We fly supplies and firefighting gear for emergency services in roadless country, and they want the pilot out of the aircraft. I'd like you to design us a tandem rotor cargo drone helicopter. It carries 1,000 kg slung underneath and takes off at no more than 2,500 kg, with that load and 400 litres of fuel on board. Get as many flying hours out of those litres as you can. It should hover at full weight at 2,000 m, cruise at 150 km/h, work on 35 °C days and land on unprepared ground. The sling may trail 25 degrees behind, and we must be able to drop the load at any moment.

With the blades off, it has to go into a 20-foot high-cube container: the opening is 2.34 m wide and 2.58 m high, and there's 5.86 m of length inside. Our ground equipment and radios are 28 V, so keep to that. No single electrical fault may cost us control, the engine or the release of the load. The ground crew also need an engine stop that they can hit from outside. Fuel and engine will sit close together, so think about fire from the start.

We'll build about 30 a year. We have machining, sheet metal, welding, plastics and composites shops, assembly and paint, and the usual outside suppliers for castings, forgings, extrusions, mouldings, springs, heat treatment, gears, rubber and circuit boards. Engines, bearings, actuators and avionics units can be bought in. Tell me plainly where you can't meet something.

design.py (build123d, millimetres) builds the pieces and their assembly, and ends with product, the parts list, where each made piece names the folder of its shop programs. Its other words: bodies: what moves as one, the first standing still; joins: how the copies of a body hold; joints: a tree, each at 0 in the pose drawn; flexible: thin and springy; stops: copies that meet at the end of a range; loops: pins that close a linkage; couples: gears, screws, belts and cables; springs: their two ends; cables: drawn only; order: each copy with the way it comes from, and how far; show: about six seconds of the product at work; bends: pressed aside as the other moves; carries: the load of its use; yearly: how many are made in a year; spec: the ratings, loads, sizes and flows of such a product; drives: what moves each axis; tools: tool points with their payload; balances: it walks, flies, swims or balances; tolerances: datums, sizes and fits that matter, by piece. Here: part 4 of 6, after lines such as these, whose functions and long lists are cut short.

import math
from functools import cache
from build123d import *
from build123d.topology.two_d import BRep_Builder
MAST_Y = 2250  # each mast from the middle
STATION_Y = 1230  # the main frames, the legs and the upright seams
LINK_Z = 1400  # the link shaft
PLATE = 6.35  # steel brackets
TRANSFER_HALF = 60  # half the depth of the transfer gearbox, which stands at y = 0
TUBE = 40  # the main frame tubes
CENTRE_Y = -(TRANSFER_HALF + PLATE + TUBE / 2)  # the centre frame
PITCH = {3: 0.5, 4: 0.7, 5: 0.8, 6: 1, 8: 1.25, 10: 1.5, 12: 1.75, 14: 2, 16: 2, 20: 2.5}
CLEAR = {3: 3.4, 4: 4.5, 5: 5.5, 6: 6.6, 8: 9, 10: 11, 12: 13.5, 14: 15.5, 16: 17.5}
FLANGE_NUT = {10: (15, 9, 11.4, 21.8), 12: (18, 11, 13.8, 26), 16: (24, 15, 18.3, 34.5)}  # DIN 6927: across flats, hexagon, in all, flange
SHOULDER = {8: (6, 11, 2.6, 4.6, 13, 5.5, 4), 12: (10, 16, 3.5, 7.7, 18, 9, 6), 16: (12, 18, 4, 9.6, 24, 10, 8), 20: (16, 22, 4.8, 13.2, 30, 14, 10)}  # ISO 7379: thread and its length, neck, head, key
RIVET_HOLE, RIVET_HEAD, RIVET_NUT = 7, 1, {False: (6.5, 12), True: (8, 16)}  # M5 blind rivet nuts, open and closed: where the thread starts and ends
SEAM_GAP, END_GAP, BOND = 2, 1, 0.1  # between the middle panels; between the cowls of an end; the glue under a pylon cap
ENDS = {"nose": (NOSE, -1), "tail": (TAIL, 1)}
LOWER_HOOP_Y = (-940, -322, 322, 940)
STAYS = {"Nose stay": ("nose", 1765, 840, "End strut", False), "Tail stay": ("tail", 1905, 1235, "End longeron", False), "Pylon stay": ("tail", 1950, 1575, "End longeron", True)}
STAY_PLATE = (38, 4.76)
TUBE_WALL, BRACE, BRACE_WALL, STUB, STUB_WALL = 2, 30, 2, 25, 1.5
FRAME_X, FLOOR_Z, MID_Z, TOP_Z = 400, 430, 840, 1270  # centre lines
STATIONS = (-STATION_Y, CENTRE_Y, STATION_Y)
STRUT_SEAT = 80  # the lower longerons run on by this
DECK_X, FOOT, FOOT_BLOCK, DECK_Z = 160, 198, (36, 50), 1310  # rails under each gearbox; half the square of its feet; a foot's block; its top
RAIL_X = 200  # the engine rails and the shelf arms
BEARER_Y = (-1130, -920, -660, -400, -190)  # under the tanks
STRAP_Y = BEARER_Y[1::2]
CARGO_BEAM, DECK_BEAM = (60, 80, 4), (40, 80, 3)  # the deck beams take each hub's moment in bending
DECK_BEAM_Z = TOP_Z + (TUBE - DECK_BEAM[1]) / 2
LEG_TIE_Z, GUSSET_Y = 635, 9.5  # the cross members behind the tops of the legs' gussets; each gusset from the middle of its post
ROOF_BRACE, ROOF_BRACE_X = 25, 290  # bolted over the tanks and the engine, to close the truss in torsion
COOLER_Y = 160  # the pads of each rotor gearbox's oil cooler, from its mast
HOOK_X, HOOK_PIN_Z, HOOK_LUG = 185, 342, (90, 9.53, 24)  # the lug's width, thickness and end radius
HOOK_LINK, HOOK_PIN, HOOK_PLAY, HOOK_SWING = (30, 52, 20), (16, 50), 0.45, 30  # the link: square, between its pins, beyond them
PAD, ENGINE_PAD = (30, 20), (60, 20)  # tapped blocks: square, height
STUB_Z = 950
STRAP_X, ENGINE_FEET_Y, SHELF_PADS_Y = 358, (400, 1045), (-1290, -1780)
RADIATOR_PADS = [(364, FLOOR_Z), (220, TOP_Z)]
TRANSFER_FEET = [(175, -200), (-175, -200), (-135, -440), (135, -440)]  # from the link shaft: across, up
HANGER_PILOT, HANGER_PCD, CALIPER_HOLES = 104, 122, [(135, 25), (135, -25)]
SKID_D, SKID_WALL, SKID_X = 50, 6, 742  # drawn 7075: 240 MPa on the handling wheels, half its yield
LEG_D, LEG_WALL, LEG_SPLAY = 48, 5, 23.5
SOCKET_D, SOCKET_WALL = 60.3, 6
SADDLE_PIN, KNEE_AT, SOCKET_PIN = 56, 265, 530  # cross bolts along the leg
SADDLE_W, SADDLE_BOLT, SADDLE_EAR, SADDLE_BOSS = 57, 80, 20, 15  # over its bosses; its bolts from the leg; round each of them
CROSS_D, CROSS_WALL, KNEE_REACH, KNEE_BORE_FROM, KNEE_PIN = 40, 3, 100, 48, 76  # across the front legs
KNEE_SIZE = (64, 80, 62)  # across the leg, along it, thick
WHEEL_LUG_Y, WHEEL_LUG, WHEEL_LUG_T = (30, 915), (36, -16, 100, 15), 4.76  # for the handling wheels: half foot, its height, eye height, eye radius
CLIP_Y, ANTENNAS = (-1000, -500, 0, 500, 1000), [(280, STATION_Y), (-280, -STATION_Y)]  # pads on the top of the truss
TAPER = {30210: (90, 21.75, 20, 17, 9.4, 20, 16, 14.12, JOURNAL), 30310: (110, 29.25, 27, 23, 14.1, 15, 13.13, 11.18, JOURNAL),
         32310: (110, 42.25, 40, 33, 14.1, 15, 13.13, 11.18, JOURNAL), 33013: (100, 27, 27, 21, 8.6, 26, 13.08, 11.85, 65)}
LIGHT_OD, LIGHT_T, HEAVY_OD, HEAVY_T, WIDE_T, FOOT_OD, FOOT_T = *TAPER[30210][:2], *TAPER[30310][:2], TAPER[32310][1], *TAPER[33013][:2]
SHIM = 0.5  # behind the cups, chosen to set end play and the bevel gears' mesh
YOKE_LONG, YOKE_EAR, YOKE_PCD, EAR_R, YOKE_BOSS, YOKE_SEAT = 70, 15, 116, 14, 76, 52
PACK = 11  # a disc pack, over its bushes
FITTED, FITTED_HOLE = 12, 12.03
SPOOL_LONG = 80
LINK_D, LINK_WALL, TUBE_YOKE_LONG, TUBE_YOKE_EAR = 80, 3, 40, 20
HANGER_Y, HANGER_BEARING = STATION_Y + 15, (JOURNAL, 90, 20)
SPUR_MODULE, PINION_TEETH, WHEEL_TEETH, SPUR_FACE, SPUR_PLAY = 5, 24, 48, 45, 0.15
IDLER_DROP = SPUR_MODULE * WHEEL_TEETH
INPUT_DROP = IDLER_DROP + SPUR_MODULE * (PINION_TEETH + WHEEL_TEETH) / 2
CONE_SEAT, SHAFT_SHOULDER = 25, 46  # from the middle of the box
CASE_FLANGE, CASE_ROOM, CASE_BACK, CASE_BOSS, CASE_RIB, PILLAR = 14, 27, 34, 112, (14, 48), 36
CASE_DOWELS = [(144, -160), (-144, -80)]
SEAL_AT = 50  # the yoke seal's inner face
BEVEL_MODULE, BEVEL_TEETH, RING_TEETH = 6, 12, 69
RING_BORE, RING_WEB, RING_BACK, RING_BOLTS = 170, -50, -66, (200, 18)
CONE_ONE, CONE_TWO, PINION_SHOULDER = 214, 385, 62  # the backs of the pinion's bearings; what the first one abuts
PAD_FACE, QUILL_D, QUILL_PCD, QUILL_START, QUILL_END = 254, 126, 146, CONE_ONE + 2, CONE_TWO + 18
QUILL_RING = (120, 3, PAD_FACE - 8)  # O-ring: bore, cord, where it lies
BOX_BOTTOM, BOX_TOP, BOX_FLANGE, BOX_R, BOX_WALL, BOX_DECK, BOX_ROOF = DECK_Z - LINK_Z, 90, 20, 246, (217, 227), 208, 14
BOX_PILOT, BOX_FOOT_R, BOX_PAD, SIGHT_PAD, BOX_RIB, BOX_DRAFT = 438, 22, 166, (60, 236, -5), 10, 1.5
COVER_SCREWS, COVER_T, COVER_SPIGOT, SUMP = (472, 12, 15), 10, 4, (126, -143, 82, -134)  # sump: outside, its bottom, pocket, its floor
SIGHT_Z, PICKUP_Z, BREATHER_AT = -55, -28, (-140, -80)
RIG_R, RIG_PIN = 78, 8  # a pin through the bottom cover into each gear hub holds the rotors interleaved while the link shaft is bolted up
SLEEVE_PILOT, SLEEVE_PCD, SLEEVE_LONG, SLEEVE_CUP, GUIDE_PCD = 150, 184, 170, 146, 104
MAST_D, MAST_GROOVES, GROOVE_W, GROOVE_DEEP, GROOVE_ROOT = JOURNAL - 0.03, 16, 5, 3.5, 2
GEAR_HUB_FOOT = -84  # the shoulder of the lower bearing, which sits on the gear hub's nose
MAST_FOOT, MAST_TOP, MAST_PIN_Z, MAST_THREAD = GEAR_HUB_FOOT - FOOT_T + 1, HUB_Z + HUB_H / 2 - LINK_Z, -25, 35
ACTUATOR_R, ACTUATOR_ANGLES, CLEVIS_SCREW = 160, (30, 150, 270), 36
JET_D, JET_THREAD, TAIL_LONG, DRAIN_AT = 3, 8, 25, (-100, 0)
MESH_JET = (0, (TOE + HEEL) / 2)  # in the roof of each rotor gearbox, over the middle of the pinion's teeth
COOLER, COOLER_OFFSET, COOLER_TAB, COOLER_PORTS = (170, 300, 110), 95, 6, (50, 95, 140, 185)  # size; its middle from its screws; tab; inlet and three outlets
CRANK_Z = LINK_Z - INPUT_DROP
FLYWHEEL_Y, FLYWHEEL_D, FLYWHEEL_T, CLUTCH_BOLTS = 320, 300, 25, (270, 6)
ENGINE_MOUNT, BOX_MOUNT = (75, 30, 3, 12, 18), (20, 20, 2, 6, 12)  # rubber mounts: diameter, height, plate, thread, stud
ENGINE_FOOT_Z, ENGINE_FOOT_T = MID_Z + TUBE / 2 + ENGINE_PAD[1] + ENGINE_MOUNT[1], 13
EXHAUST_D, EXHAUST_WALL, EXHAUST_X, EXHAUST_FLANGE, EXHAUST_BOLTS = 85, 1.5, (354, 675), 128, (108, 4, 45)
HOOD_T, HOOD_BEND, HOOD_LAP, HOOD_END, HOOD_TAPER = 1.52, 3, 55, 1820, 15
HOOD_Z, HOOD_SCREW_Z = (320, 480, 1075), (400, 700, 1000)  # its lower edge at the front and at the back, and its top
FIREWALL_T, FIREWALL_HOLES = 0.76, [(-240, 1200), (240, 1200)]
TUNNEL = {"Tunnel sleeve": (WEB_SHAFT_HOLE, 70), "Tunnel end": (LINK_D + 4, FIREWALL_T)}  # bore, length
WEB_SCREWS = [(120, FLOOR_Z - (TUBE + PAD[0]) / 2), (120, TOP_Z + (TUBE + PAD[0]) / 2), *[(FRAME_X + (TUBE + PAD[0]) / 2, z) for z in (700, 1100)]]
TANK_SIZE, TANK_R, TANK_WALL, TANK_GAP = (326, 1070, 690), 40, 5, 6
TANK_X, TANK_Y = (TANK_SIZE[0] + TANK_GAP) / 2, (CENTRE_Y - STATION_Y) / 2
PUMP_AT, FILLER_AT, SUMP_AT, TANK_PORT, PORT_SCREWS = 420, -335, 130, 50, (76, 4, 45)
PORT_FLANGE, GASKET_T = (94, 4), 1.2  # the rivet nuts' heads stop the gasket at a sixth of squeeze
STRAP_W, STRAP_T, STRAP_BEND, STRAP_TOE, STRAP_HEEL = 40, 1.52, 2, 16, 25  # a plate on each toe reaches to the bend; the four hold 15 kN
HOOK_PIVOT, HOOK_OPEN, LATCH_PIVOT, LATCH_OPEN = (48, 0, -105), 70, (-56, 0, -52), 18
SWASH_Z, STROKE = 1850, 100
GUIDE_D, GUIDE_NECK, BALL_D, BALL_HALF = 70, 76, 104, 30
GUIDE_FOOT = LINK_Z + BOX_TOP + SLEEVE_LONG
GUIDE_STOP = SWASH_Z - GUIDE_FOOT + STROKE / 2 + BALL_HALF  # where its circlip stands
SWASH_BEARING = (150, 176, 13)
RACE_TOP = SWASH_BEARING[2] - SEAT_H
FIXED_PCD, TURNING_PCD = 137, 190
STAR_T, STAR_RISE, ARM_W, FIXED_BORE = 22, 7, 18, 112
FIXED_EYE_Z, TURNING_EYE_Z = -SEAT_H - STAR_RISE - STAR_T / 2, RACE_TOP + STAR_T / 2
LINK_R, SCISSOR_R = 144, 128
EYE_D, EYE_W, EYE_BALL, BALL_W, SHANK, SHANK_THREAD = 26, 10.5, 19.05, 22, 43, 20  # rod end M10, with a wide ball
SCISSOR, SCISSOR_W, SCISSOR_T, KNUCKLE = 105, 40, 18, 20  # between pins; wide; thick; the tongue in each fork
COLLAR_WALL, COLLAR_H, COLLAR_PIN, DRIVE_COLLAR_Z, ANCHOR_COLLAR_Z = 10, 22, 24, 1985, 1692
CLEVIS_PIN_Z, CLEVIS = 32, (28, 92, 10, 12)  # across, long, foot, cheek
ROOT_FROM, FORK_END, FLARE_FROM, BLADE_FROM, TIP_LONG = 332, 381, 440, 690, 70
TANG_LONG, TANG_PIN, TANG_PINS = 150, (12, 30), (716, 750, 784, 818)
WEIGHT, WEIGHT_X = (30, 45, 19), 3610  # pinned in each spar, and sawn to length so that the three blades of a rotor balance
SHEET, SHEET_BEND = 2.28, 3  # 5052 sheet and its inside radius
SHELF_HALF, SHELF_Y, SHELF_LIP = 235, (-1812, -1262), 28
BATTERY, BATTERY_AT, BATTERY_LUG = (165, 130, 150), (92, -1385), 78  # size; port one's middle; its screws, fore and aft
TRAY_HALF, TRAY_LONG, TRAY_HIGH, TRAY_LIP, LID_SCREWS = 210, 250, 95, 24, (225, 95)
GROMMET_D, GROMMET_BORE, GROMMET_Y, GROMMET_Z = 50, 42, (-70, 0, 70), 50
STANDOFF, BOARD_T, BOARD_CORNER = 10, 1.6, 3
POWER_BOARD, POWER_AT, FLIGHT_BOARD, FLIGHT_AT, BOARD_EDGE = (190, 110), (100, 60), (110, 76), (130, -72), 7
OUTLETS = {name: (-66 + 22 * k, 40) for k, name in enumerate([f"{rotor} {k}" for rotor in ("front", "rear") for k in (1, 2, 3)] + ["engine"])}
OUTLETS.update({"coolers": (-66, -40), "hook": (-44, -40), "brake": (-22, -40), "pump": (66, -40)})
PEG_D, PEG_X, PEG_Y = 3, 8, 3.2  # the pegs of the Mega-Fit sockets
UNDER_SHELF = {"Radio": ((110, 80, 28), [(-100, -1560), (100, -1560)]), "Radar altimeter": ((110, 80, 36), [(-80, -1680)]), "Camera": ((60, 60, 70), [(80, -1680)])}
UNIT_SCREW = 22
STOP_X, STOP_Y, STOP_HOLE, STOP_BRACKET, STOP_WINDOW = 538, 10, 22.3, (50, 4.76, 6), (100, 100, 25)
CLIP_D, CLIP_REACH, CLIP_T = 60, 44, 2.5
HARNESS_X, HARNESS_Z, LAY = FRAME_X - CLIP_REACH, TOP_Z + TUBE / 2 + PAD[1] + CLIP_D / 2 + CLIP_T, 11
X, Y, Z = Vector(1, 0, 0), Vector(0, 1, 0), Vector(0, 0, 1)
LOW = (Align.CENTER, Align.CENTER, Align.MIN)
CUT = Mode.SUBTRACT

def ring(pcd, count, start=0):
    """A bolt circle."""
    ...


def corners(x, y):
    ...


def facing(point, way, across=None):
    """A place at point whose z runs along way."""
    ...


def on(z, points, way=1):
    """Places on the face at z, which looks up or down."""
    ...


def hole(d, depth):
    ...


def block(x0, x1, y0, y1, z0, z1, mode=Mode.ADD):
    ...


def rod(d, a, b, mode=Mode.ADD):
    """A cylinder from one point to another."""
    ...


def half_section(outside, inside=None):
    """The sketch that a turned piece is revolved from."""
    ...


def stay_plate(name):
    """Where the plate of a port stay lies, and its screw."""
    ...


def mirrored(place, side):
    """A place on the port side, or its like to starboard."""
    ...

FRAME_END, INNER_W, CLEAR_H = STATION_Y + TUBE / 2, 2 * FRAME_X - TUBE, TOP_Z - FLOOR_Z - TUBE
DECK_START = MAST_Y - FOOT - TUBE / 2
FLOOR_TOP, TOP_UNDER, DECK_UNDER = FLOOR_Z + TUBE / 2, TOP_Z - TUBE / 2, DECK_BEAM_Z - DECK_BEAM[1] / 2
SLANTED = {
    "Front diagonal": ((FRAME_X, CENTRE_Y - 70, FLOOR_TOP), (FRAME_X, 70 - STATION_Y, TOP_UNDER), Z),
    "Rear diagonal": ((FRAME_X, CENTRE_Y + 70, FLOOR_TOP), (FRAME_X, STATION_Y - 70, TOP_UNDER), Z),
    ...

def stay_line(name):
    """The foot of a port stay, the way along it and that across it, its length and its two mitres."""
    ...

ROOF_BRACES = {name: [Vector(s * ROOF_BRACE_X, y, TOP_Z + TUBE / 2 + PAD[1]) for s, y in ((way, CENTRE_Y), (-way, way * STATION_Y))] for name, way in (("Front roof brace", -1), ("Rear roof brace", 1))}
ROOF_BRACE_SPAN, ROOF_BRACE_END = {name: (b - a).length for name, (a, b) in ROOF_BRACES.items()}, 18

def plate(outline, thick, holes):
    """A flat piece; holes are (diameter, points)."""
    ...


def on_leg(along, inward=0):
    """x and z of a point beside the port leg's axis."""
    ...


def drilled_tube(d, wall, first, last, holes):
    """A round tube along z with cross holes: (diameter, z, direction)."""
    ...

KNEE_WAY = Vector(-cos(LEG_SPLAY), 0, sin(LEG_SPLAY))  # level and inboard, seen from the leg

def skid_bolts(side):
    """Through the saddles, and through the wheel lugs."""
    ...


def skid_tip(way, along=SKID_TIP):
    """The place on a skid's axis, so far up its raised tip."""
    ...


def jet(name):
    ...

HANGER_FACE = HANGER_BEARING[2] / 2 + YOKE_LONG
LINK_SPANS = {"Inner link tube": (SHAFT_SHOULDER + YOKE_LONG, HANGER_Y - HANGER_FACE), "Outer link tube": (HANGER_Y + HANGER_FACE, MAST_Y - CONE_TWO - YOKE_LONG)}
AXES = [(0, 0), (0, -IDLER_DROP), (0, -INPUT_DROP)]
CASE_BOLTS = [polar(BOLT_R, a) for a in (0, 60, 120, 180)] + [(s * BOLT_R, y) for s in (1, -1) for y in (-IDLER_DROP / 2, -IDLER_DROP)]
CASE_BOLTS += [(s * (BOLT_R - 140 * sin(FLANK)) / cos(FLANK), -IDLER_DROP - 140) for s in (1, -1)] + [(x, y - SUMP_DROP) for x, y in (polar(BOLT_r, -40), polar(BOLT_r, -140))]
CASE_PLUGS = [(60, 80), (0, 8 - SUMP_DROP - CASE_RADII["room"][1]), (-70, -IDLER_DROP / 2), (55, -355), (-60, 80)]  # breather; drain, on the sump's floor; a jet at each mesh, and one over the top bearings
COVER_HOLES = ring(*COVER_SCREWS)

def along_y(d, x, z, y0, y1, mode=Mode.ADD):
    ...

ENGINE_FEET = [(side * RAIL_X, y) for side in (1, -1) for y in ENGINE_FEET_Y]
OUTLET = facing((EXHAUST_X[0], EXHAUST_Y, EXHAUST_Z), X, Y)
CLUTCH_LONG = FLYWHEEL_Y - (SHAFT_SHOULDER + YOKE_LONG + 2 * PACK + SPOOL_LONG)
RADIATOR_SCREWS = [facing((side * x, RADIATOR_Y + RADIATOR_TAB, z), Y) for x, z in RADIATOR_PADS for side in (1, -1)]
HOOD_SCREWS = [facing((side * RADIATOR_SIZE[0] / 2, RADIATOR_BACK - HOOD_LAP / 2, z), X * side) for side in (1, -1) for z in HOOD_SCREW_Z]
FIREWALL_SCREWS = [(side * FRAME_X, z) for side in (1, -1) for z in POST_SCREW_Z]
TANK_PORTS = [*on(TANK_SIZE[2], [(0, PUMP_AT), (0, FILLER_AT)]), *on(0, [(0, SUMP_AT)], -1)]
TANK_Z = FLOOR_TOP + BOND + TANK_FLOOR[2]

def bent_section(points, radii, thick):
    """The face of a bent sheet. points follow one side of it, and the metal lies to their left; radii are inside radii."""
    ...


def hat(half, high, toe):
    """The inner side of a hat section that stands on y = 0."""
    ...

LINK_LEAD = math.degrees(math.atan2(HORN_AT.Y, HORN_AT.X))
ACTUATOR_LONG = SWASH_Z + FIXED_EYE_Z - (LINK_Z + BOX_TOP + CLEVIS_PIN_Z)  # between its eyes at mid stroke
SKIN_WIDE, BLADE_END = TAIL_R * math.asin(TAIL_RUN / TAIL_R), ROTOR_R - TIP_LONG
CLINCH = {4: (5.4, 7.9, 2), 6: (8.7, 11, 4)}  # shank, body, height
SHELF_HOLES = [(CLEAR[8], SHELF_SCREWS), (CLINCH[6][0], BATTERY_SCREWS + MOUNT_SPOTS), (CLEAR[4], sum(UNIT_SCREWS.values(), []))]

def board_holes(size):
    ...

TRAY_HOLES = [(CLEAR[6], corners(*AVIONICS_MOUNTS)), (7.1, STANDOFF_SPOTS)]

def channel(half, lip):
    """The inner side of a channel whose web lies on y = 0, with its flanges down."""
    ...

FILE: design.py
TRAY_LINE = [(x, TRAY_HIGH - SHEET - y) for x, y in hat(TRAY_HALF, TRAY_HIGH - SHEET, TRAY_HALF + TRAY_LIP)]
LID_LINE = channel(TRAY_LONG / 2 + SHEET_BEND + 0.5, TRAY_HIGH)


@cache
def make_shelf():
    with BuildPart() as shelf:
        extrude(Plane.XZ.offset(-SHELF_Y[0]) * bent_section(channel(SHELF_HALF - SHEET, SHELF_LIP), [SHEET_BEND] * 2, SHEET), SHELF_Y[1] - SHELF_Y[0], Y)
        for d, points in SHELF_HOLES:
            with Locations(*on(SHEET, points)):
                hole(d, SHEET)
    return shelf.part


@cache
def make_tray():
    with BuildPart() as tray:
        extrude(Plane.XZ * bent_section(TRAY_LINE, [SHEET_BEND] * 4, SHEET), TRAY_LONG / 2, Y, both=True)
        for d, points in TRAY_HOLES:
            with Locations(*on(SHEET, points)):
                hole(d, SHEET)
        with Locations(*on(TRAY_HIGH, corners(*LID_SCREWS))):
            hole(CLINCH[4][0], SHEET)
        for y in GROMMET_Y:
            rod(GROMMET_D, (-TRAY_HALF - 1, y, GROMMET_Z), (TRAY_HALF + 1, y, GROMMET_Z), CUT)
    return tray.part


@cache
def make_lid():
    with BuildPart() as lid:
        extrude(Plane.YZ * bent_section(LID_LINE, [SHEET_BEND] * 2, SHEET), TRAY_HALF + TRAY_LIP, X, both=True)
        with Locations(*on(SHEET, corners(*LID_SCREWS))):
            hole(CLEAR[4], SHEET)
    return lid.part


@cache
def make_board(size, *more_holes):
    with BuildSketch() as outline:
        RectangleRounded(*size, BOARD_CORNER)
    return plate(outline.sketch, BOARD_T, [(4.3, board_holes(size)), *more_holes])


def make_power_board():
    pegs = [(x + side * PEG_X, y + math.copysign(PEG_Y, y)) for x, y in OUTLETS.values() for side in (1, -1)]
    return make_board(POWER_BOARD, (PEG_D, tuple(pegs)))


@cache
def make_clinch_nut(d):
    shank, body, high = CLINCH[d]
    with BuildPart() as nut:
        revolve(half_section([(shank, -0.9), (shank, 0), (body, 0), (body, high)], [(d, -0.9), (d, high)]), Axis.Z)
    return nut.part

@cache
def make_standoff():
    return drilled_tube(7.1, 1.55, 0, STANDOFF, [])


@cache
def make_battery():
    with BuildPart() as battery:
        Box(*BATTERY, align=LOW)
        fillet(battery.edges().filter_by(Axis.Z), 8)
        with BuildSketch():
            RectangleRounded(50, 2 * BATTERY_LUG + 20, 8)
            with Locations((0, BATTERY_LUG), (0, -BATTERY_LUG)):
                Circle(CLEAR[6] / 2, mode=CUT)
        extrude(amount=5)
        block(-60, 60, -50, -25, BATTERY[2], BATTERY[2] + 16)  # four covered studs
    return battery.part


@cache
def make_unit(name):
    """A boxed unit with its back on z = 0; the camera has a lens."""
    size = UNDER_SHELF[name][0]
    with BuildPart() as unit:
        Box(*size, align=LOW)
        fillet(unit.edges().filter_by(Axis.Z), 5)
        rod(14, (0, 0, 14), (0, -size[1] / 2 - 10, 14))  # its socket
        if name == "Camera":
            rod(44, Z * size[2], Z * (size[2] + 35))
        with Locations(*on(0, [(UNIT_SCREW, 0), (-UNIT_SCREW, 0)], -1)):
            hole(4, 10)
    return unit.part


@cache
def make_antenna():
    with BuildPart() as antenna:
        revolve(half_section([(8, -14, 0.6), (8, 0), (30, 0), (30, 14), (90, 14), (90, 40, 16)]), Axis.Z)
    return antenna.part


STOP_SEAT = facing((-STOP_X, STOP_Y, STUB_Z), -X, Y)


@cache
def make_stop_bracket():
    """An angle from the aft side of a waist stub to behind the window, in the aircraft's own x and y."""
    (wide, thick, bend), foot = STOP_BRACKET, CENTRE_Y + STUB / 2
    line = [(-STOP_X, STOP_Y + 25), (-STOP_X, foot), (65 - STOP_X, foot)]
    with BuildPart() as bracket:
        extrude(bent_section(line, [bend], thick), wide / 2, Z, both=True)
        rod(STOP_HOLE, (-STOP_X - 1, STOP_Y, 0), (thick + 1 - STOP_X, STOP_Y, 0), CUT)
    return bracket.part


@cache
def make_stop_button():
    with BuildPart() as button:
        revolve(half_section([(22, -13), (22, 0), (29.5, 0), (29.5, 11), (20, 11), (20, 20), (40, 20, 2), (40, 39, 8)]), Axis.Z)
    return button.part


@cache
def make_stop_contacts():
    with BuildPart() as contacts:
        rod(29, -Z * STOP_BRACKET[1], -Z * 15)
        block(-19, 19, -10, 10, -47, -15)
        hole(22, 14)
    return contacts.part


@cache
def make_clip():
    """A cushioned P-clip; the origin is its screw, and the loop lies toward -x."""
    r = CLIP_D / 2 + CLIP_T
    with BuildPart() as clip:
        block(-CLIP_REACH, 10, -10, 10, 0, CLIP_T)
        along_y(2 * r, -CLIP_REACH, r, -10, 10)
        along_y(CLIP_D, -CLIP_REACH, r, -10, 10, CUT)
        with Locations((0, 0, CLIP_T)):
            hole(CLEAR[8], CLIP_T)
    return clip.part


# ======================================================================== Where each copy sits, and the order in which it goes in
places, bodies, joins, joints, loops, couples, stops, springs, bends, drives, cables, order = {}, {"frame": []}, [], [], [], [], [], [], [], [], [], []
HERE = Location()


def spot(place, x=0, y=0, z=0):
    return (place * Pos(x, y, z)).position


def aim(place, way=Z):
    return spot(place, *way) - place.position


def listed(v):
    return [round(c, 4) for c in v]


def copy(name, place, body="frame"):
    """Adds a copy of a piece to a body, and gives its name."""
    places.setdefault(name, []).append(place)
    bodies.setdefault(body, []).append(f"{name}-{len(places[name])}")
    return bodies[body][-1]


def put(steps, names, way=None, travel=60):
    """way: where the copies come from, or a list of moves from their place outward."""
    step = {"put": [names] if isinstance(names, str) else names}
    if isinstance(way, list):
        step["path"] = [listed(move) for move in way]
    elif way:
        step.update({"from": listed(way), "travel": travel})
    steps.append(step)


def fit(steps, name, place, way=None, travel=60, body="frame"):
    """Adds a copy, and the step in which it comes from way, seen from its own place."""
    new = copy(name, place, body)
    put(steps, new, way and aim(place, way), travel)
    return new


def bench(steps, name, built, way, travel=60):
    """Puts in a group that was built aside."""
    steps.append({"group": name, "steps": built})
    put(steps, "@" + name, way, travel)


def fasten(steps, name, spots, body="frame", clear=5):
    """Screws, nuts or pins that go in side by side, each along its z."""
    new = [copy(name, place, body) for place in spots]
    put(steps, new, aim(spots[0]), clear + (int(name.rpartition("x")[2]) if "x" in name.split()[-1] else 25))
    return new


def through_bolt(steps, d, length, place, grip, body="frame"):
    """A hexagon bolt whose head lies at place, with a lock nut."""
    fasten(steps, f"Hex bolt M{d}x{length}", [place], body)
    fasten(steps, f"Lock nut M{d}", [place * Pos(0, 0, -grip) * Rot(180, 0, 0)], body)


def join(a, others, how):
    joins.extend([a, b, how] for b in ([others] if isinstance(others, str) else others))


def joint(name, kind, parent, child, place, way=Z, **more):
    joints.append({"name": name, "type": kind, "on": parent, "moves": child, "at": listed(place.position), "axis": listed(aim(place, way)), **more})


def made(folder, material, finish):
    return {"folder": folder, "material": material, "finish": finish}


def bought(name, material, finish, grams, *threads):
    """threads: (male, diameter, from, to)."""
    entry = {"bought": name, "material": material, "finish": finish, "grams": grams}
    if threads:
        entry["threads"] = [{"male": male, "d": d, "pitch": PITCH[d], "from": list(a), "to": list(b)} for male, d, a, b in threads]
    return entry


def shoulder_entry(d, long, grams):
    thread, tip, neck = SHOULDER[d][:3]
    return bought(f"shoulder screw {d} x {long}, M{thread}, ISO 7379, 12.9", "alloy steel 12.9", "blackened steel", grams, (True, thread, (0, 0, -neck), (0, 0, -tip)))


def flange_nut_entry(d, grams):
    return bought(f"all-metal flanged lock nut M{d}, DIN 6927", "steel", "zinc steel", grams, (False, d, (0, 0, 0), (0, 0, FLANGE_NUT[d][2])))


SKIN_PAINT, DARK_PAINT, BLADE_PAINT = "#b4b9bf paint", "#2b2c30 paint", "#e4e2de paint"
S355, CRMO, GEAR_STEEL = "structural steel S355", "alloy steel 42CrMo4", "case-hardening steel 16MnCr5"
AL6061, AL7075, AL5052, A356 = "aluminium 6061-T6", "aluminium 7075-T6", "aluminium 5052-H32", "aluminium A356"


HALF_TURN = Rot(0, 0, 180)
posts, floor, hoops = {}, {}, {}


def lying(point, along, across):
    """A place with x along one way and y toward another."""
    return facing(point, along.cross(across), along)


def weld(name, place, way, *to):
    new = copy(name, place)
    put(order, new, way, 70)
    join(new, to, "weld")
    return new


def weld_slanted(name, side, turn, way, *to):
    a, b, normal = SLANTED[name]
    a, b = (Vector(side * p[0], p[1], p[2]) for p in (a, b))
    along = (b - a).normalized()
    return weld(name, turn * lying(a, along, along * along.dot(normal) - normal), aim(turn, way), *to)


def leg_place(side, way):
    """The skid's axis under a leg, with z up the leg and x outboard."""
    return Rot(0, 0, 90 - 90 * side) * Pos(SKID_X, side * way * STATION_Y, SKID_D / 2) * Rot(0, -LEG_SPLAY, 0)


def weld_truss():
    inner, bearers = -INNER_W / 2, {}
    lower = {1: weld("Lower longeron", lying((FRAME_X, -FRAME_END - STRUT_SEAT, FLOOR_Z), Y, -X), None)}
    floor.update({y: weld("Cross member", Pos(inner, y, FLOOR_Z), -X, lower[1]) for y in STATIONS + BEARER_Y})
    beam = weld("Cargo beam", Pos(inner, 0, FLOOR_TOP - CARGO_BEAM[1] / 2), -X, lower[1])
    lower[-1] = weld("Lower longeron", lying((-FRAME_X, -FRAME_END - STRUT_SEAT, FLOOR_Z), Y, -X), -X, beam, *floor.values())
    weld_slanted("Floor diagonal", 1, HERE, Z, beam, floor[STATION_Y])
    posts.update({(s, y): weld("Post", facing((s * FRAME_X, y, FLOOR_TOP), Y if y < CENTRE_Y else -Y, Z), Z, lower[s]) for s in (1, -1) for y in STATIONS})
    middle = {y: weld("Cross member", Pos(inner, y, MID_Z), Y, posts[1, y], posts[-1, y]) for y in STATIONS}
    for y in (-STATION_Y, STATION_Y):
        weld("Cross member", Pos(inner, y, LEG_TIE_Z), Y, posts[1, y], posts[-1, y])
    upper = {s: weld("Upper longeron", lying((s * FRAME_X, -FRAME_END, TOP_Z), Y, -X), Z, *(posts[s, y] for y in STATIONS)) for s in (1, -1)}
    top = {y: weld("Cross member", Pos(inner, y, TOP_Z), Z, *upper.values()) for y in STATIONS}
    for s in (1, -1):
        for name in ("Front diagonal", "Rear diagonal"):
            weld_slanted(name, s, HERE, X * s, lower[s], upper[s])
        rail = weld("Engine rail", lying((s * RAIL_X, CENTRE_Y + TUBE / 2, MID_Z), Y, -X), Z, middle[CENTRE_Y], middle[STATION_Y])
        arm = weld("Shelf arm", lying((s * RAIL_X, -FRAME_END, MID_Z), -Y, X), -Y, middle[-STATION_Y])
        for k in (0, 1):
            weld("Engine pad", Pos(s * RAIL_X, ENGINE_FEET_Y[k], MID_Z + TUBE / 2), Z, rail)
            weld("Tapped pad", Pos(s * RAIL_X, SHELF_PADS_Y[k], MID_Z + BRACE / 2), Z, arm)
            weld("Tapped pad", Pos(s * STRAP_X, STRAP_Y[k], FLOOR_TOP), Z, floor[STRAP_Y[k]])
            weld("Tapped pad", facing((s * RADIATOR_PADS[k][0], FRAME_END, RADIATOR_PADS[k][1]), Y, X), Y, (floor, top)[k][STATION_Y])
        for y in CLIP_Y:
            weld("Tapped pad", Pos(s * FRAME_X, y, TOP_Z + TUBE / 2), Z, upper[s])
        weld("Tapped pad", Pos(*ANTENNAS[s < 0], TOP_Z + TUBE / 2), Z, top[s * STATION_Y])
        for y in (CENTRE_Y, -s * STATION_Y):
            weld("Tapped pad", Pos(s * ROOF_BRACE_X, y, TOP_Z + TUBE / 2), Z, top[y])
        for (x, z), bearer, way in zip(WEB_SCREWS, (floor[CENTRE_Y], top[CENTRE_Y], *[posts[s, CENTRE_Y]] * 2), (-Z, Z, X * s, X * s)):
            weld("Tapped pad", facing((s * x, CENTRE_Y, z), -Y, X), way, bearer)
        weld("Tapped pad", Pos(s * DECK_X, 0, FLOOR_TOP), Z, beam)
        for x in (HOOK_LINK[0] / 2 + HOOK_PLAY, -HOOK_LINK[0] / 2 - HOOK_PLAY - HOOK_LUG[1]):
            weld("Hook lug", facing((s * HOOK_X + x, 0, HOOK_PIN_Z), X, Y), -Z, beam)
    weld("Transfer mount", facing((0, -TRANSFER_HALF, LINK_Z), -Y, X), Y, middle[CENTRE_Y], top[CENTRE_Y])
    for way, turn in ((1, HERE), (-1, HALF_TURN)):
        weld("Hanger bracket", turn * facing((0, FRAME_END + PLATE, LINK_Z), -Y, X), Y * way, top[way * STATION_Y])
        rails = []
        for s in (1, -1):
            longeron = weld_slanted("End longeron", s, turn, Y, upper[s * way], posts[s * way, way * STATION_Y])
            rails.append(weld("Deck rail", turn * lying((s * DECK_X, DECK_START, DECK_BEAM_Z), Y, -X), Y * way, longeron))
            weld("Tapped pad", turn * Pos(s * DECK_X, MAST_Y - COOLER_Y, DECK_UNDER - PAD[1]), -Z, rails[-1])
            bearers["End longeron", s * way, way] = longeron
            bearers["End strut", s * way, way] = weld_slanted("End strut", s, turn, X * s, lower[s * way], rails[-1])
        ties = [weld("Deck tie", turn * Pos(TUBE / 2 - DECK_X, MAST_Y + y, TOP_Z), Z, *rails) for y in (-FOOT, FOOT)]
        weld_slanted("End diagonal", 1, turn, Z, top[way * STATION_Y], ties[0])
        for x, y in corners(FOOT, FOOT):
            weld("Foot block", turn * Pos(x, MAST_Y + y, DECK_Z - FOOT_BLOCK[1]), Z, rails[x < 0])
        for s in (1, -1):
            gussets = [weld("Leg gusset", facing((0, way * STATION_Y + s * y, 0), -Y * s, X * s), X * s, posts[s, way * STATION_Y], lower[s]) for y in (GUSSET_Y + PLATE, -GUSSET_Y)]
            weld("Leg socket", leg_place(s, way), X * s, *gussets)
    outboard = lambda s, y, z: lying((s * (FRAME_X + TUBE / 2), y, z), X * s, Z)
    for y in STATIONS:
        stubs = [weld(name, outboard(s, y, z), X * s, to) for s in (1, -1) for name, z, to in (("Waist stub", STUB_Z, posts[s, y]), ("Shoulder stub", TOP_Z, upper[s]))]
        hoops[y] = weld("Upper hoop", Pos(0, y, 0), Z, *stubs)
    for y in LOWER_HOOP_Y:
        hoops[y] = weld("Lower hoop", Pos(0, y, 0), -Z, *[weld("Sill stub", outboard(s, y, FLOOR_Z), X * s, lower[s]) for s in (1, -1)])
    for name, (end, _, _, bearer, _) in STAYS.items():
        for s in (1, -1):
            foot, along, across = (Vector(s * v.X, v.Y, v.Z) for v in stay_line(name)[:3])
            cap = mirrored(stay_plate(name)[0], s) * Pos(0, 0, -STAY_PLATE[1])
            weld("Stay plate", cap, aim(cap), weld(name, lying(foot, along, across), along, bearers[bearer, s, ENDS[end][1]]))
    weld("Stop bracket", Pos(0, 0, STUB_Z), Y, "Waist stub-4")  # the starboard one of the centre frame


def fit_landing_gear():
    steps, knee_z = [], on_leg(KNEE_AT)[1]
    fit(steps, "Cross tube", facing((0, -STATION_Y, knee_z), X, -Z))
    for side in (1, -1):
        knee = leg_place(side, -1) * Pos(0, 0, KNEE_AT)
        fit(steps, "Knee", knee, -KNEE_WAY, 70)
        through_bolt(steps, 8, 75, knee * facing(KNEE_WAY * KNEE_PIN - Y * side * KNEE_SIZE[2] / 2, -Y * side), KNEE_SIZE[2])
    bench(order, "cross tube", steps, -Z, 100)
    for side in (1, -1):
        skid, steps = Rot(0, 0, 90 - 90 * side) * Pos(SKID_X, 0, SKID_D / 2), []
        tube = fit(steps, "Skid" if side > 0 else "Skid starboard", skid)
        for y in WHEEL_LUG_Y:
            for x in (-SKID_D / 2 - WHEEL_LUG_T, SKID_D / 2):
                fit(steps, "Wheel lug", skid * facing((x, side * y, 0), X, Y), Y, 50)
        for place in skid_bolts(side)[4:]:
            through_bolt(steps, 8, 70, skid * place * facing(X * (SKID_D / 2 + WHEEL_LUG_T), X), SKID_D + 2 * WHEEL_LUG_T)
        for way in (-1, 1):
            join(tube, fit(steps, "Skid plug", skid * skid_tip(way), Z, 30), "glue")
            leg = leg_place(side, way)
            fit(order, "Front leg" if way < 0 else "Rear leg", leg, -Z, 520)
            through_bolt(order, 10, 75, leg * facing((0, side * SOCKET_D / 2, SOCKET_PIN), Y * side), SOCKET_D)
            if way < 0:
                through_bolt(order, 8, 75, leg * facing((0, -side * KNEE_SIZE[2] / 2, KNEE_AT), -Y * side), KNEE_SIZE[2])
            fit(steps, "Saddle", leg, Z, 60)
            for y in (-SADDLE_BOLT, SADDLE_BOLT):
                through_bolt(steps, 8, 70, leg * facing((SADDLE_W / 2, y, 0), X), SADDLE_W)
        bench(order, "port skid" if side > 0 else "starboard skid", steps, aim(leg, -Z), 120)
        for way in (-1, 1):
            through_bolt(order, 8, 70, leg_place(side, way) * facing((SADDLE_W / 2, 0, SADDLE_PIN), X), SADDLE_W)


weld_truss()
fit_landing_gear()


FLIP = Rot(180, 0, 0)
ROTORS = {"front": (Pos(0, -MAST_Y, LINK_Z), 1), "rear": (Pos(0, MAST_Y, LINK_Z) * HALF_TURN, -1)}  # each gearbox's place; +1 turns anticlockwise from above


oil_ports = {}  # of each gearbox: its cooler's place, its drain and its three jets


def cup(steps, number, place, seat, shimmed=True):
    """place: the cup's back, with z toward the cone."""
    if shimmed:
        fit(steps, f"Shim {TAPER[number][0]}", place * Pos(0, 0, -SHIM), Z, 60)
    join(seat, fit(steps, f"Bearing {number} cup", place, Z, 60), "press")


def cone(steps, number, place, way, shaft, body, travel=130):
    join(shaft, fit(steps, f"Bearing {number} cone", place, way, travel, body), "press")


def yoke(steps, place, body):
    """A drive yoke on a splined end, held by a cap and a bolt."""
    new = fit(steps, "Drive yoke", place, Z, 70, body)
    fit(steps, "Yoke cap", place * Pos(0, 0, YOKE_SEAT), Z, 30, body)
    fasten(steps, "Cap screw M12x25", [place * Pos(0, 0, YOKE_SEAT + 5)], body, 25)
    return new


def fitted_bolts(steps, heads, ear, body, way_out=None):
    """Two shoulder screws through a disc pack and the ears behind it. way_out: the moves of a nut that has little room, once it is off its thread."""
    long, tip = 5 * int((PACK + ear) // 5), SHOULDER[FITTED][1]
    fasten(steps, f"Fitted screw {FITTED}x{long}", [head * Pos(0, 0, -long) for head in heads], body, tip + 3)
    nuts = [copy("Flange nut M10", head * Pos(0, 0, -PACK - ear) * FLIP, body) for head in heads]
    off = aim(heads[0], -Z)
    put(steps, nuts, [off * tip, *way_out] if way_out else off, tip + 3)


def pack(steps, face, ear, body, way_out=None):
    """A disc pack on the face of a yoke; face has z away from that yoke and x along its ears."""
    fit(steps, "Disc pack", face, Z, 20, body)
    fitted_bolts(steps, [face * p for p in on(PACK, ring(YOKE_PCD, 2))], ear, body, way_out)


def fit_oil_cooler(name, place, way, tails):
    put(order, copy("Oil cooler", place), way)
    fasten(order, "Cap screw M8x20", [place * p for p in on(COOLER_TAB, [(DECK_X, 0), (-DECK_X, 0)])])
    oil_ports[name] = (place, *tails)


def fit_transfer_gearbox():
    aft, ahead = facing((0, 0, LINK_Z), Y, -X), facing((0, 0, LINK_Z), -Y, X)
    shafts = {"Output shaft": ("link shaft", 0, 0), "Idler shaft": ("idler", IDLER_DROP, 180 / WHEEL_TEETH), "Input pinion": ("engine", INPUT_DROP, 0)}
    steps, lid = [], []
    case, cover = fit(steps, "Transfer case", ahead), fit(lid, "Transfer cover", aft)
    for built, half, place, bored in ((steps, case, ahead, AXES[:1]), (lid, cover, aft, AXES[::2])):
        for x, y in AXES:
            cup(built, 30210, place * Pos(x, y, CONE_SEAT + LIGHT_T) * FLIP, half, half == cover)
        for x, y in bored:
            join(half, fit(built, "Yoke seal", place * Pos(x, y, SEAL_AT + 8) * FLIP, -Z, 20), "press")
    for name, (body, drop, turn) in shafts.items():
        axis, built = aft * Pos(0, -drop, 0) * Rot(0, 0, 90 + turn), []
        shaft = fit(built, name, axis, body=body)
        if name != "Input pinion":
            fit(built, "Transfer wheel", axis, Z, 130, body)
        for end in (HERE, FLIP):
            cone(built, 30210, axis * end * Pos(0, 0, CONE_SEAT + LIGHT_T) * FLIP, -Z, shaft, body)
        bench(steps, name.lower(), built, Y, 130)
        joint(body, "hinge", "frame", body, axis)
    join(case, fasten(steps, "Dowel 8x24", [ahead * Pos(x, y, 12) * FLIP for x, y in CASE_DOWELS]), "press")
    bench(steps, "transfer cover", lid, Y, 130)
    fasten(steps, "Cap screw M8x25", [aft * p for p in on(CASE_FLANGE, CASE_BOLTS)])
    breather, *tails = [aft * p for p in on(CASE_BACK, CASE_PLUGS)]
    fit(steps, "Breather", breather, Z, 20)
    fasten(steps, "Hose tail", tails)
    for place, body in ((aft, "link shaft"), (ahead, "link shaft"), (aft * Pos(0, -INPUT_DROP, 0), "engine")):
        yoke(steps, place * Pos(0, 0, SHAFT_SHOULDER) * Rot(0, 0, 90), body)
    bench(order, "transfer gearbox", steps, [Y * 160, Z * 1000])
    fasten(order, "Cap screw M12x30", [ahead * p for p in on(TRANSFER_HALF + PLATE, TRANSFER_FEET)], clear=80)
    fit_oil_cooler("transfer", Pos(0, 0, FLOOR_TOP + PAD[1]), [Z * 10, Y * 460, X * 700], tails)
    wheels = [f"Transfer wheel-{k}" for k in (1, 2)]
    couples.append({"follows": "idler", "drive": "engine", "ratio": -PINION_TEETH / WHEEL_TEETH, "between": [wheels[1], "Input pinion-1"]})
    couples.append({"follows": "link shaft", "drive": "idler", "ratio": -1, "between": wheels})


def fit_rotor_gearbox(name):
    (box, hand), body = ROTORS[name], f"{name} rotor"
    steps, built = [], []
    fit(steps, "Rotor case", box)
    top = box * Pos(0, 0, BOX_TOP)
    sleeve = fit(built, "Mast sleeve", top)
    cup(built, 30310, top * Pos(0, 0, SLEEVE_CUP) * FLIP, sleeve)
    bench(steps, f"{name} sleeve", built, Z, 30)
    fasten(steps, "Cap screw M10x25", [top * p for p in on(14, ring(SLEEVE_PCD, 6))])
    # The mast with its gear and bearings goes in from below
    built, gear = [], box * Rot(0, 0, 90)
    mast = fit(built, "Mast", gear, body=body)
    hub = fit(built, "Gear hub", gear, -Z, 130, body)
    join(hub, fasten(built, "Dowel 8x80", [gear * facing((-40, 0, MAST_PIN_Z), X)], body), "press")
    ring_gear = fit(built, "Ring gear", gear, Z, 950, body)
    fasten(built, "Cap screw M12x30", [gear * p for p in on(RING_WEB, ring(*RING_BOLTS))], body)
    fit(built, "Mast spacer", box, Z, 860, body)
    cone(built, 30310, top * Pos(0, 0, SLEEVE_CUP) * FLIP, -Z, mast, body, 660)
    foot = box * Pos(0, 0, GEAR_HUB_FOOT - FOOT_T)
    cone(built, 33013, foot, -Z, hub, body, 40)
    washer = box * Pos(0, 0, GEAR_HUB_FOOT - TAPER[33013][2]) * FLIP
    fit(built, "Mast washer", washer, Z, 20, body)
    fasten(built, "Hex bolt M16x40", [washer * Pos(0, 0, 10)], body)
    bench(steps, f"{name} mast", built, -Z, 950)
    built = []
    cup(built, 33013, foot, fit(built, "Bottom cover", box))
    bench(steps, f"{name} bottom cover", built, -Z, 60)
    fasten(steps, "Cap screw M8x20", [box * p for p in on(BOX_BOTTOM - COVER_T, COVER_HOLES, -1)])
    join(sleeve, fit(steps, "Mast seal", top * Pos(0, 0, SLEEVE_LONG - 6) * FLIP, -Z, 620), "press")
    # The pinion is set up in its cartridge
    built, inner, axis = [], [], box * facing((0, 0, 0), Y, Z)
    quill = fit(built, "Pinion cartridge", axis * Rot(0, 0, 90))
    first, second = axis * Pos(0, 0, CONE_ONE + WIDE_T) * FLIP, axis * Pos(0, 0, CONE_TWO - HEAVY_T)
    cup(built, 32310, first, quill)
    cup(built, 30310, second, quill, False)
    fit(built, "Cartridge O-ring", axis * Pos(0, 0, QUILL_RING[2]), -Z, 40)
    pinion = fit(inner, "Bevel pinion", axis, body="link shaft")
    cone(inner, 32310, first, -Z, pinion, "link shaft", 240)
    fit(inner, "Pinion spacer", axis * Pos(0, 0, CONE_ONE + TAPER[32310][2]), Z, 200, "link shaft")
    bench(built, f"{name} pinion", inner, aim(axis, -Z), 240)
    cone(built, 30310, second, Z, pinion, "link shaft")
    carrier = fit(built, "Seal carrier", axis * Pos(0, 0, QUILL_END - 14), Z, 60)
    join(carrier, [quill, fit(built, "Yoke seal", axis * Pos(0, 0, QUILL_END - 2) * FLIP, -Z, 60)], "press")
    bench(steps, f"{name} cartridge", built, aim(axis), 130)
    fasten(steps, "Cap screw M8x30", [axis * Rot(0, 0, 90) * p for p in on(PAD_FACE + 14, ring(QUILL_PCD, 6))])
    yoke(steps, axis * Pos(0, 0, CONE_TWO), "link shaft")
    fit(steps, "Breather", top * Pos(*BREATHER_AT, 0), Z, 20)
    for fitting, z in (("Sight plug", SIGHT_Z), ("Speed pickup", PICKUP_Z)):
        fit(steps, fitting, box * facing((0, -SIGHT_PAD[1], z), -Y), Z, 40)
    drain, rigging = (box * p for p in on(BOX_BOTTOM - COVER_T, [DRAIN_AT, (0, RIG_R)], -1))
    fit(steps, "Rigging plug", rigging, Z, 15)
    tails = [drain, top * jet("Mast sleeve"), top * Pos(*MESH_JET), axis * Rot(0, 0, 90) * jet("Pinion cartridge")]
    for place in tails:
        fit(steps, "Hose tail", place, Z, 15)
    bench(order, f"{name} gearbox", steps, Z, 120)
    fasten(order, "Cap screw M14x50", [box * p for p in on(BOX_BOTTOM + BOX_FLANGE + 2, corners(FOOT, FOOT))])
    fit_oil_cooler(name, box * Pos(0, COOLER_Y, DECK_UNDER - PAD[1] - LINK_Z) * Rot(0, 180, 0), [-Z * 150], tails)
    joint(body, "hinge", "frame", body, box)
    couples.append({"follows": body, "drive": "link shaft", "ratio": hand * BEVEL_TEETH / RING_TEETH, "between": [ring_gear, pinion], "unit": True})


def fit_link_shaft(way):
    turn, side = (HERE, "rear") if way > 0 else (HALF_TURN, "front")
    hanger, steps = turn * facing((0, HANGER_Y, LINK_Z), -Y, X), []
    housing = fit(steps, "Hanger housing", hanger)
    rings = [copy("Hanger bearing outer ring", hanger), copy("Hanger bearing inner ring", hanger, "link shaft")]
    put(steps, rings, aim(hanger), 40)
    join(housing, rings[0], "press")
    join(rings[1], fit(steps, "Hanger stub", hanger, Z, 90, "link shaft"), "press")
    bench(order, f"{side} hanger", steps, aim(hanger), 180)
    fasten(order, "Cap screw M8x25", [hanger * p for p in on(13, ring(HANGER_PCD, 4, 45))], clear=100)
    upright = hanger * Rot(0, 0, 90)
    if way < 0:
        fit(order, "Brake disc", upright * Pos(0, 0, HANGER_FACE - YOKE_EAR - PLATE), Z, 40, "link shaft")
    for end in (HERE, FLIP):
        yoke(order, upright * end * Pos(0, 0, HANGER_BEARING[2] / 2), "link shaft")
    for name, (a, b) in LINK_SPANS.items():
        steps, ends = [], [turn * facing((0, a, LINK_Z), Y, X), turn * facing((0, b, LINK_Z), -Y, X)]
        tube = fit(steps, name, ends[0] * Pos(0, 0, PACK + TUBE_YOKE_LONG), body="link shaft")
        for end in ends:
            join(tube, fit(steps, "Tube yoke", end * Pos(0, 0, PACK), -Z, 30, "link shaft"), "weld")
        for end in ends:
            pack(steps, end * Pos(0, 0, PACK) * FLIP, TUBE_YOKE_EAR, "link shaft")
        bench(order, f"{side} {name.lower()}", steps, [Z * 150, Y * way * 15, Z * 300] if name == "Inner link tube" else Z, 180)
        for end in ends:
            disc = PLATE if way < 0 and end is ends[1] and name == "Inner link tube" else 0  # these two hold the brake disc too
            fitted_bolts(order, [end * p for p in on(PACK, ring(YOKE_PCD, 2, 90))], YOKE_EAR + disc, "link shaft", [X * 110, Z * 100, aim(end) * 220, Z * 400])
    if way < 0:
        put(order, copy("Brake caliper", hanger), [-X * 60, Y * 200])
        fasten(order, "Cap screw M8x20", [hanger * p for p in on(-5 - PLATE, CALIPER_HOLES, -1)])


fit_transfer_gearbox()
for rotor in ROTORS:
    fit_rotor_gearbox(rotor)


def rubber_mount(kind, sizes, place):
    put(order, [copy(f"{kind} mount {part}", place) for part in ("foot", "rubber", "top")], Z, sizes[4] + 5)


def fit_engine():
    for x, y in ENGINE_FEET:
        rubber_mount("Engine", ENGINE_MOUNT, Pos(x, y, ENGINE_FOOT_Z - ENGINE_MOUNT[1]))
    steps, face = [], facing((0, FLYWHEEL_Y, CRANK_Z), -Y, X)
    unit = [copy("Engine", HERE), copy("Crankshaft", face * Rot(0, 0, 90) * FLIP, "engine")]
    put(steps, unit)
    fit(steps, "Clutch", face * Rot(0, 0, 90), Z, 20, "engine")
    fasten(steps, "Cap screw M10x25", [face * Rot(0, 0, 90) * p for p in on(10, ring(*CLUTCH_BOLTS))], "engine")
    bench(order, "engine", steps, [Y * 5, Z * 1000])
    fasten(order, "Cap screw M12x25", on(ENGINE_FOOT_Z + ENGINE_FOOT_T, ENGINE_FEET))
    steps, spool = [], face * Pos(0, 0, CLUTCH_LONG + PACK + SPOOL_LONG / 2)
    fit(steps, "Engine spool", spool, body="engine")
    ends = [spool * end * Pos(0, 0, SPOOL_LONG / 2) for end in (HERE, FLIP)]
    for end in ends:
        pack(steps, end, YOKE_EAR, "engine", [Z * 120])
    bench(order, "engine coupling", steps, Z, 180)
    for end in ends:
        fitted_bolts(order, [end * p for p in on(0, ring(YOKE_PCD, 2, 90), -1)], YOKE_EAR, "engine", [X * 110, Z * 750])
    drives.append({"joint": "engine", "by": unit, "rated": 890, "peak": 950, "speed": 36000, "brake": True})
    steps = []
    pipe = fit(steps, "Exhaust pipe", OUTLET)
    join(pipe, fit(steps, "Exhaust flange", OUTLET, -Z, 20), "weld")
    bench(order, "exhaust", steps, X, 300)
    fasten(order, "Cap screw M8x20", [OUTLET * p for p in on(PLATE, ring(*EXHAUST_BOLTS))], clear=330)
    join(pipe, fit(order, "Exhaust jacket", OUTLET, Z, 330), "clamp")
    steps, built = [], []
    fit(steps, "Radiator", HERE)
    join(fit(built, "Outlet hood", HERE), fit(built, "Hood lid", Pos(0, 0, HOOD_Z[2]), Z, 20), "weld")
    bench(steps, "hood", built, Y, 250)
    for side in (HOOD_SCREWS[:3], HOOD_SCREWS[3:]):
        fasten(steps, "Button screw M6x8", [place * Pos(0, 0, HOOD_T) for place in side])
    bench(order, "cooling pack", steps, [Y * 5, -Z * 1150])
    put(order, [copy("Cap screw M8x20", place) for place in RADIATOR_SCREWS[:2]], [Y * 30, -Z * 500])
    fasten(order, "Cap screw M8x20", RADIATOR_SCREWS[2:], clear=15)


def tank_fitting(steps, name, port, path):
    put(steps, copy(name, port * Pos(0, 0, RIVET_HEAD)), path)
    fasten(steps, "Button screw M5x20", [port * p for p in on(RIVET_HEAD + PORT_FLANGE[1], ring(*PORT_SCREWS))])

def fit_fuel():
    for station, way in ((-STATION_Y, 1), (CENTRE_Y, -1)):
        wall, steps = facing((0, station + way * (TUBE / 2 + RIVET_HEAD), 0), Y * way, -X * way), []
        for x, z in FIREWALL_SCREWS:
            nut = wall * Pos(x, z, -RIVET_HEAD)
            join(posts[round(nut.position.X / FRAME_X), station], fit(order, "Rivet nut", nut, Z, 20), "stake")
        sheet = fit(steps, "Firewall", wall)
        for x, z in FIREWALL_HOLES:
            join(sheet, fit(steps, "Firewall ferrule", wall * Pos(x, z, 0), Z, 15), "weld")
        join(sheet, fit(steps, "Tank buffer", wall * Pos(0, MID_Z, FIREWALL_T), Z, 15), "glue")
        bench(order, "front firewall" if way > 0 else "rear firewall", steps, [Y * way * 20, X * 1100])
        for side in (1, -1):
            screws = [copy("Button screw M5x16", wall * Pos(x, z, FIREWALL_T)) for x, z in FIREWALL_SCREWS if x * side > 0]
            put(order, screws, [Y * way * 30, aim(wall, X) * side * 300])
    join(fit(order, "Tank floor", Pos(0, TANK_Y, FLOOR_TOP + BOND), Z, 900), [floor[y] for y in BEARER_Y], "glue")
    for side, name in ((1, "port tank"), (-1, "starboard tank")):
        tank, steps = Pos(side * TANK_X, TANK_Y, TANK_Z), []
        shell, (pump, top, sump) = fit(steps, "Fuel tank", tank), (tank * port for port in TANK_PORTS)
        for port in (pump, top, sump):
            join(shell, fasten(steps, "Sealed rivet nut", [port * p for p in on(0, ring(*PORT_SCREWS))]), "stake")
            fit(steps, "Tank gasket", port, Z, 10)
        tank_fitting(steps, "Fuel pump", pump, [Z * TANK_SIZE[2]])
        tank_fitting(steps, "Tank sump", sump * Rot(0, 0, 90 + 90 * side), [-Z * 30])
        bench(order, name, steps, Z, 1000)
        tank_fitting(order, "Tank vent" if side > 0 else "Filler", top, [Z * 10, X * 160, Z * 300] if side < 0 else [Z * 50])
    for y in STRAP_Y:
        fit(order, "Tank strap", facing((0, y, FLOOR_TOP + PAD[1]), -Y, X), Y, 900)
        toes = [Pos(side * STRAP_X, y, FLOOR_TOP + PAD[1] + STRAP_T) * Rot(0, 0, 90 - 90 * side) for side in (1, -1)]
        fasten(order, "Strap plate", toes)
        fasten(order, "Cap screw M8x25", [place * Pos(0, 0, PLATE) for place in toes])


def fit_webs():
    for side in (1, -1):
        web, steps = facing((0, CENTRE_Y - TUBE / 2 - FIREWALL_T * (side < 0), 0), -Y * side, X * side), []
        sheet, tunnel = fit(steps, "Firewall web", web), facing((0, CENTRE_Y - TUBE / 2 - FIREWALL_T, LINK_Z), -Y, X * side)
        sleeve = fit(steps, "Tunnel sleeve", tunnel, Z, 20)
        join(sheet, [sleeve, fit(steps, "Harness ferrule", web * Pos(HARNESS_X, HARNESS_Z), Z, 15)], "weld")
        join(sleeve, fit(steps, "Tunnel end", tunnel * Pos(0, 0, TUNNEL["Tunnel sleeve"][1]), Z, 20), "weld")
        bench(order, "port web" if side > 0 else "starboard web", steps, [-Y * 15, X * side * 650])
        for x, z in WEB_SCREWS:
            put(order, copy("Cap screw M8x20", facing((side * x, CENTRE_Y - TUBE / 2 - FIREWALL_T, z), -Y)), [-Y * 35, X * side * 650])


def fit_roof_braces():
    for name, (a, b) in ROOF_BRACES.items():
        brace = facing(a + Z * ROOF_BRACE / 2, Z, b - a)
        put(order, copy(name, brace), [Z * 5, (b - a) * 1.3])
        fasten(order, "Cap screw M8x40", [brace * p for p in on(ROOF_BRACE / 2, [(0, 0), (ROOF_BRACE_SPAN[name], 0)])])


def hook_pin(place, way, body):
    fasten(order, "Hook pin", [place * facing(-way * HOOK_PIN[1] / 2, way)], body, 50)
    fasten(order, "Flange nut M12", [place * facing(-way * HOOK_PIN[1] / 2, -way)], body)


def fit_hooks():
    for side, name in ((1, "port hook"), (-1, "starboard hook")):
        link, case, latch, top = f"{name} trail", f"{name} swing", f"{name} latch", Pos(side * HOOK_X, 0, HOOK_PIN_Z)
        pin = top * Pos(0, 0, -HOOK_LINK[1])
        fit(order, "Hook link", top, -Z, 60, link)
        hook_pin(top, X * side, "frame")
        unit = [copy("Cargo hook", pin, case), copy("Hook latch", pin * Pos(LATCH_PIVOT), latch), copy("Load beam", pin * Pos(HOOK_PIVOT), name)]
        put(order, unit, -Z, 60)
        hook_pin(pin, Y, case)
        joint(link, "hinge", "frame", link, top, X, range=[-HOOK_SWING, HOOK_SWING], holds_by="load")
        joint(case, "hinge", link, case, pin, Y, range=[-HOOK_SWING, HOOK_SWING], holds_by="load")
        joint(latch, "hinge", case, latch, pin * Pos(LATCH_PIVOT), Y, range=[0, LATCH_OPEN])
        joint(name, "hinge", case, name, pin * Pos(HOOK_PIVOT), -Y, range=[0, HOOK_OPEN], after={latch: LATCH_OPEN}, holds_by=unit[1:])
        stops.append({"joint": name, "at": HOOK_OPEN, "between": unit[::-2]})
        # The beam's tip bears on the latch with 4.5 kN, or 11.3 in a hard manoeuvre, in line with its pivot, so that the motor works against friction alone
        drives.append({"joint": latch, "by": unit[:2], "rated": 90, "peak": 200, "speed": 28, "brake": True})


fit_engine()
fit_fuel()
fit_hooks()


def rivet_nut_entry(name, closed, grams):
    return {**bought(name, "steel", "zinc steel", grams, (False, 5, *[(0, 0, -z) for z in RIVET_NUT[closed]])), "set": True}


def mount_entry(sizes, part, grams):
    d, high, _, thread, stud = sizes
    name = f"bonded rubber mount {d} x {high} M{thread}, stud {stud} mm and tapped hole"
    if part == "rubber":
        return {**bought(name, "rubber", "black rubber", grams), "flexible": True}
    return bought(name, "steel", "zinc steel", grams, (True, thread, (0, 0, 0), (0, 0, -stud)) if part == "foot" else (False, thread, (0, 0, high), (0, 0, high - thread - 2)))


def ball_on_screw(steps, centre, axis, body):
    """The screw that holds a rod end's ball against an arm; axis points to its head."""
    fasten(steps, "Cap screw M10x40", [facing(centre + axis * BALL_W / 2, axis)], body)


def rod_end(steps, centre, outward, axis, body, holder, nut="Jam nut M10", name="Rod end"):
    """A jam nut and a rod end, screwed onto a stud that points outward. Its ball belongs to holder."""
    place = facing(centre, outward, axis.cross(outward))
    fit(steps, nut, place * Pos(0, 0, -SHANK - 5), Z, 30, body)
    put(steps, [copy(name, place, body), copy(f"{name} ball", facing(centre, axis), holder)], outward, 25)


def fit_scissor(name, place, bore, ball_z, base, ring):
    """place: its collar, with x toward the scissor. It runs from the collar's tongue to a ball on the star of ring."""
    pin, ball, axis = spot(place, bore / 2 + COLLAR_PIN), spot(place, SCISSOR_R, 0, ball_z - place.position.Z), aim(place, Y)
    bow = (ball - pin).normalized().cross(axis)
    knee = (pin + ball) / 2 + bow * math.copysign(math.sqrt(SCISSOR ** 2 - (ball - pin).length ** 2 / 4), bow.dot(aim(place, X)))
    link, arm, down, steps = f"{name} link", f"{name} arm", (ball - knee).normalized(), []
    fit(steps, "Scissor arm", facing(knee, down, axis.cross(down)), body=arm)
    rod_end(steps, ball, down, axis, arm, ring)
    fit(steps, "Scissor link", facing(pin, axis, knee - pin), -X, 30, link)
    fit(steps, "Shoulder screw", facing(knee - axis * KNUCKLE / 2, axis), Z, 45, link)
    bench(order, name, steps, aim(place, X), 60)
    fit(order, "Shoulder screw", facing(pin - axis * KNUCKLE / 2, axis), Z, 45, link)
    ball_on_screw(order, ball, -axis, ring)
    joint(link, "hinge", base, link, facing(pin, axis))
    joint(arm, "hinge", link, arm, facing(knee, axis))
    loops.append({"between": [arm, ring], "at": listed(ball), "type": "ball"})


def fit_collar(piece, place, bore, shaft, body):
    join(fit(order, piece, place, Z, 560, body), shaft, "clamp")
    fasten(order, "Cap screw M8x25", [place * facing((-bore / 2 - COLLAR_WALL - 10, 13, 0), Y)], body)


def fit_controls(name, mast):
    (box, hand), rotor = ROTORS[name], f"{name} rotor"
    slider, fixed, turning = f"{name} swash slide", f"{name} swashplate", f"{name} turning ring"
    at = lambda z: box * Pos(0, 0, z - LINK_Z)
    guide = fit(order, "Swash guide", at(GUIDE_FOOT), Z, 600)
    fasten(order, "Cap screw M6x20", [at(GUIDE_FOOT) * p for p in on(10, ring(GUIDE_PCD, 4, 45))])
    anchor = at(ANCHOR_COLLAR_Z) * Rot(0, 0, ACTUATOR_ANGLES[0] + 60)
    fit_collar("Anchor collar", anchor, GUIDE_NECK, guide, "frame")
    lower, upper = at(SWASH_Z) * Rot(0, 0, ACTUATOR_ANGLES[0]), Pos(at(SWASH_Z).position) * Rot(0, 0, hand * LINK_LEAD - 90)
    steps = []
    inner = fit(steps, "Fixed ring", lower, body=fixed)
    fit(steps, "Ball seat", lower, -Z, 50, fixed)
    ball = fit(steps, "Swash ball", lower, -Z, 70, slider)
    fit(steps, "Ball seat", lower * FLIP, Z, 40, fixed)
    race = lower * Pos(0, 0, RACE_TOP - SWASH_BEARING[2] / 2)
    rings = [copy("Swash bearing inner ring", race, fixed), copy("Swash bearing outer ring", race, turning)]
    put(steps, rings, -Z, 40)
    join(inner, rings[0], "press")
    join(rings[1], fit(steps, "Turning ring", upper, -Z, 40, turning), "press")
    fit(steps, "Fixed star", lower, -Z, 40, fixed)
    fasten(steps, "Cap screw M6x40", [lower * p for p in on(FIXED_EYE_Z - STAR_T / 2, ring(FIXED_PCD, 6, 30), -1)], fixed)
    fit(steps, "Turning star", upper, Z, 40, turning)
    fasten(steps, "Cap screw M6x35", [upper * p for p in on(RACE_TOP + STAR_T, ring(TURNING_PCD, 6, 30))], turning)
    bench(order, f"{name} swashplate", steps, Z, 450)
    clip = fit(order, "Circlip", at(GUIDE_FOOT + GUIDE_STOP), Z, 330)
    join(guide, clip, "snap")
    joint(slider, "slide", "frame", slider, lower, range=[-STROKE / 2, STROKE / 2])
    stops.extend([{"joint": slider, "at": -STROKE / 2, "between": [ball, guide]}, {"joint": slider, "at": STROKE / 2, "between": [ball, clip]}])
    joint(fixed, "ball", slider, fixed, lower, range=[-12, 12])
    joint(turning, "hinge", fixed, turning, lower)
    for k, angle in enumerate(ACTUATOR_ANGLES, 1):
        foot, case, piston = box * Rot(0, 0, angle) * Pos(ACTUATOR_R, 0, BOX_TOP), f"{name} actuator {k} case", f"{name} actuator {k}"
        fit(order, "Clevis", foot, Z, 30)
        fasten(order, "Cap screw M8x20", [foot * p for p in on(CLEVIS[2], [(0, -CLEVIS_SCREW), (0, CLEVIS_SCREW)])])
        base, axis, steps = foot * Pos(0, 0, CLEVIS_PIN_Z), aim(foot, Y), []
        unit = [copy("Actuator", base, case), copy("Actuator rod", base, piston), copy("Actuator ball", facing(base.position, axis))]
        put(steps, unit)
        top = spot(base, z=ACTUATOR_LONG)
        rod_end(steps, top, Z, axis, piston, fixed)
        bench(order, piston, steps, aim(foot, X), 80)
        fasten(order, "Cap screw M10x45", [base * facing(-Y * (BALL_W / 2 + CLEVIS[3]), -Y)])
        ball_on_screw(order, top, -axis, fixed)
        joint(case, "ball", "frame", case, base, range=[-5, 5])
        joint(piston, "slide", case, piston, base, range=[-STROKE / 2, STROKE / 2])
        loops.append({"between": [piston, fixed], "at": listed(top), "type": "ball"})
        stops.extend({"joint": piston, "at": end, "between": unit[1::-1]} for end in (-STROKE / 2, STROKE / 2))
        drives.append({"joint": piston, "by": unit[:2], "rated": 1100, "peak": 2200, "speed": 100, "brake": True})
    fit_scissor(f"{name} anchor", anchor, GUIDE_NECK, SWASH_Z + FIXED_EYE_Z, "frame", fixed)
    driver = upper * Pos(0, 0, DRIVE_COLLAR_Z - SWASH_Z) * Rot(0, 0, 60)
    fit_collar("Drive collar", driver, MAST_D, mast, rotor)
    fit_scissor(f"{name} driver", driver, MAST_D, SWASH_Z + TURNING_EYE_Z, rotor, turning)
    return upper


def build_blade(leading, upright, blade):
    steps = []
    root, spar = fit(steps, "Blade root", leading, body=blade), fit(steps, "Blade spar", leading, X, 170, blade)
    weight = fit(steps, "Balance weight", leading * Pos(WEIGHT_X, 0), X, 100, blade)
    *pins, last = fasten(steps, "Dowel 12x30", [upright * Pos(x, 0, -TANG_PIN[1] / 2) for x in (*TANG_PINS, WEIGHT_X)], blade)
    join(root, pins, "press")
    join(weight, last, "press")
    skins = [fit(steps, "Blade skin", leading * Pos(BLADE_FROM + BLADE_END, 0, 0) * Rot(0, 180, 0), Z, 20, blade)]
    core, strip = (fit(steps, name, leading, Z, 40, blade) for name in ("Blade core", "Edge strip"))
    skins.append(fit(steps, "Blade skin", leading, Z, 30, blade))
    join(spar, [root, core, *skins, fit(steps, "Blade tip", leading, X, 70, blade)], "glue")
    for filler in (core, strip):
        join(filler, skins, "glue")
    return root, steps
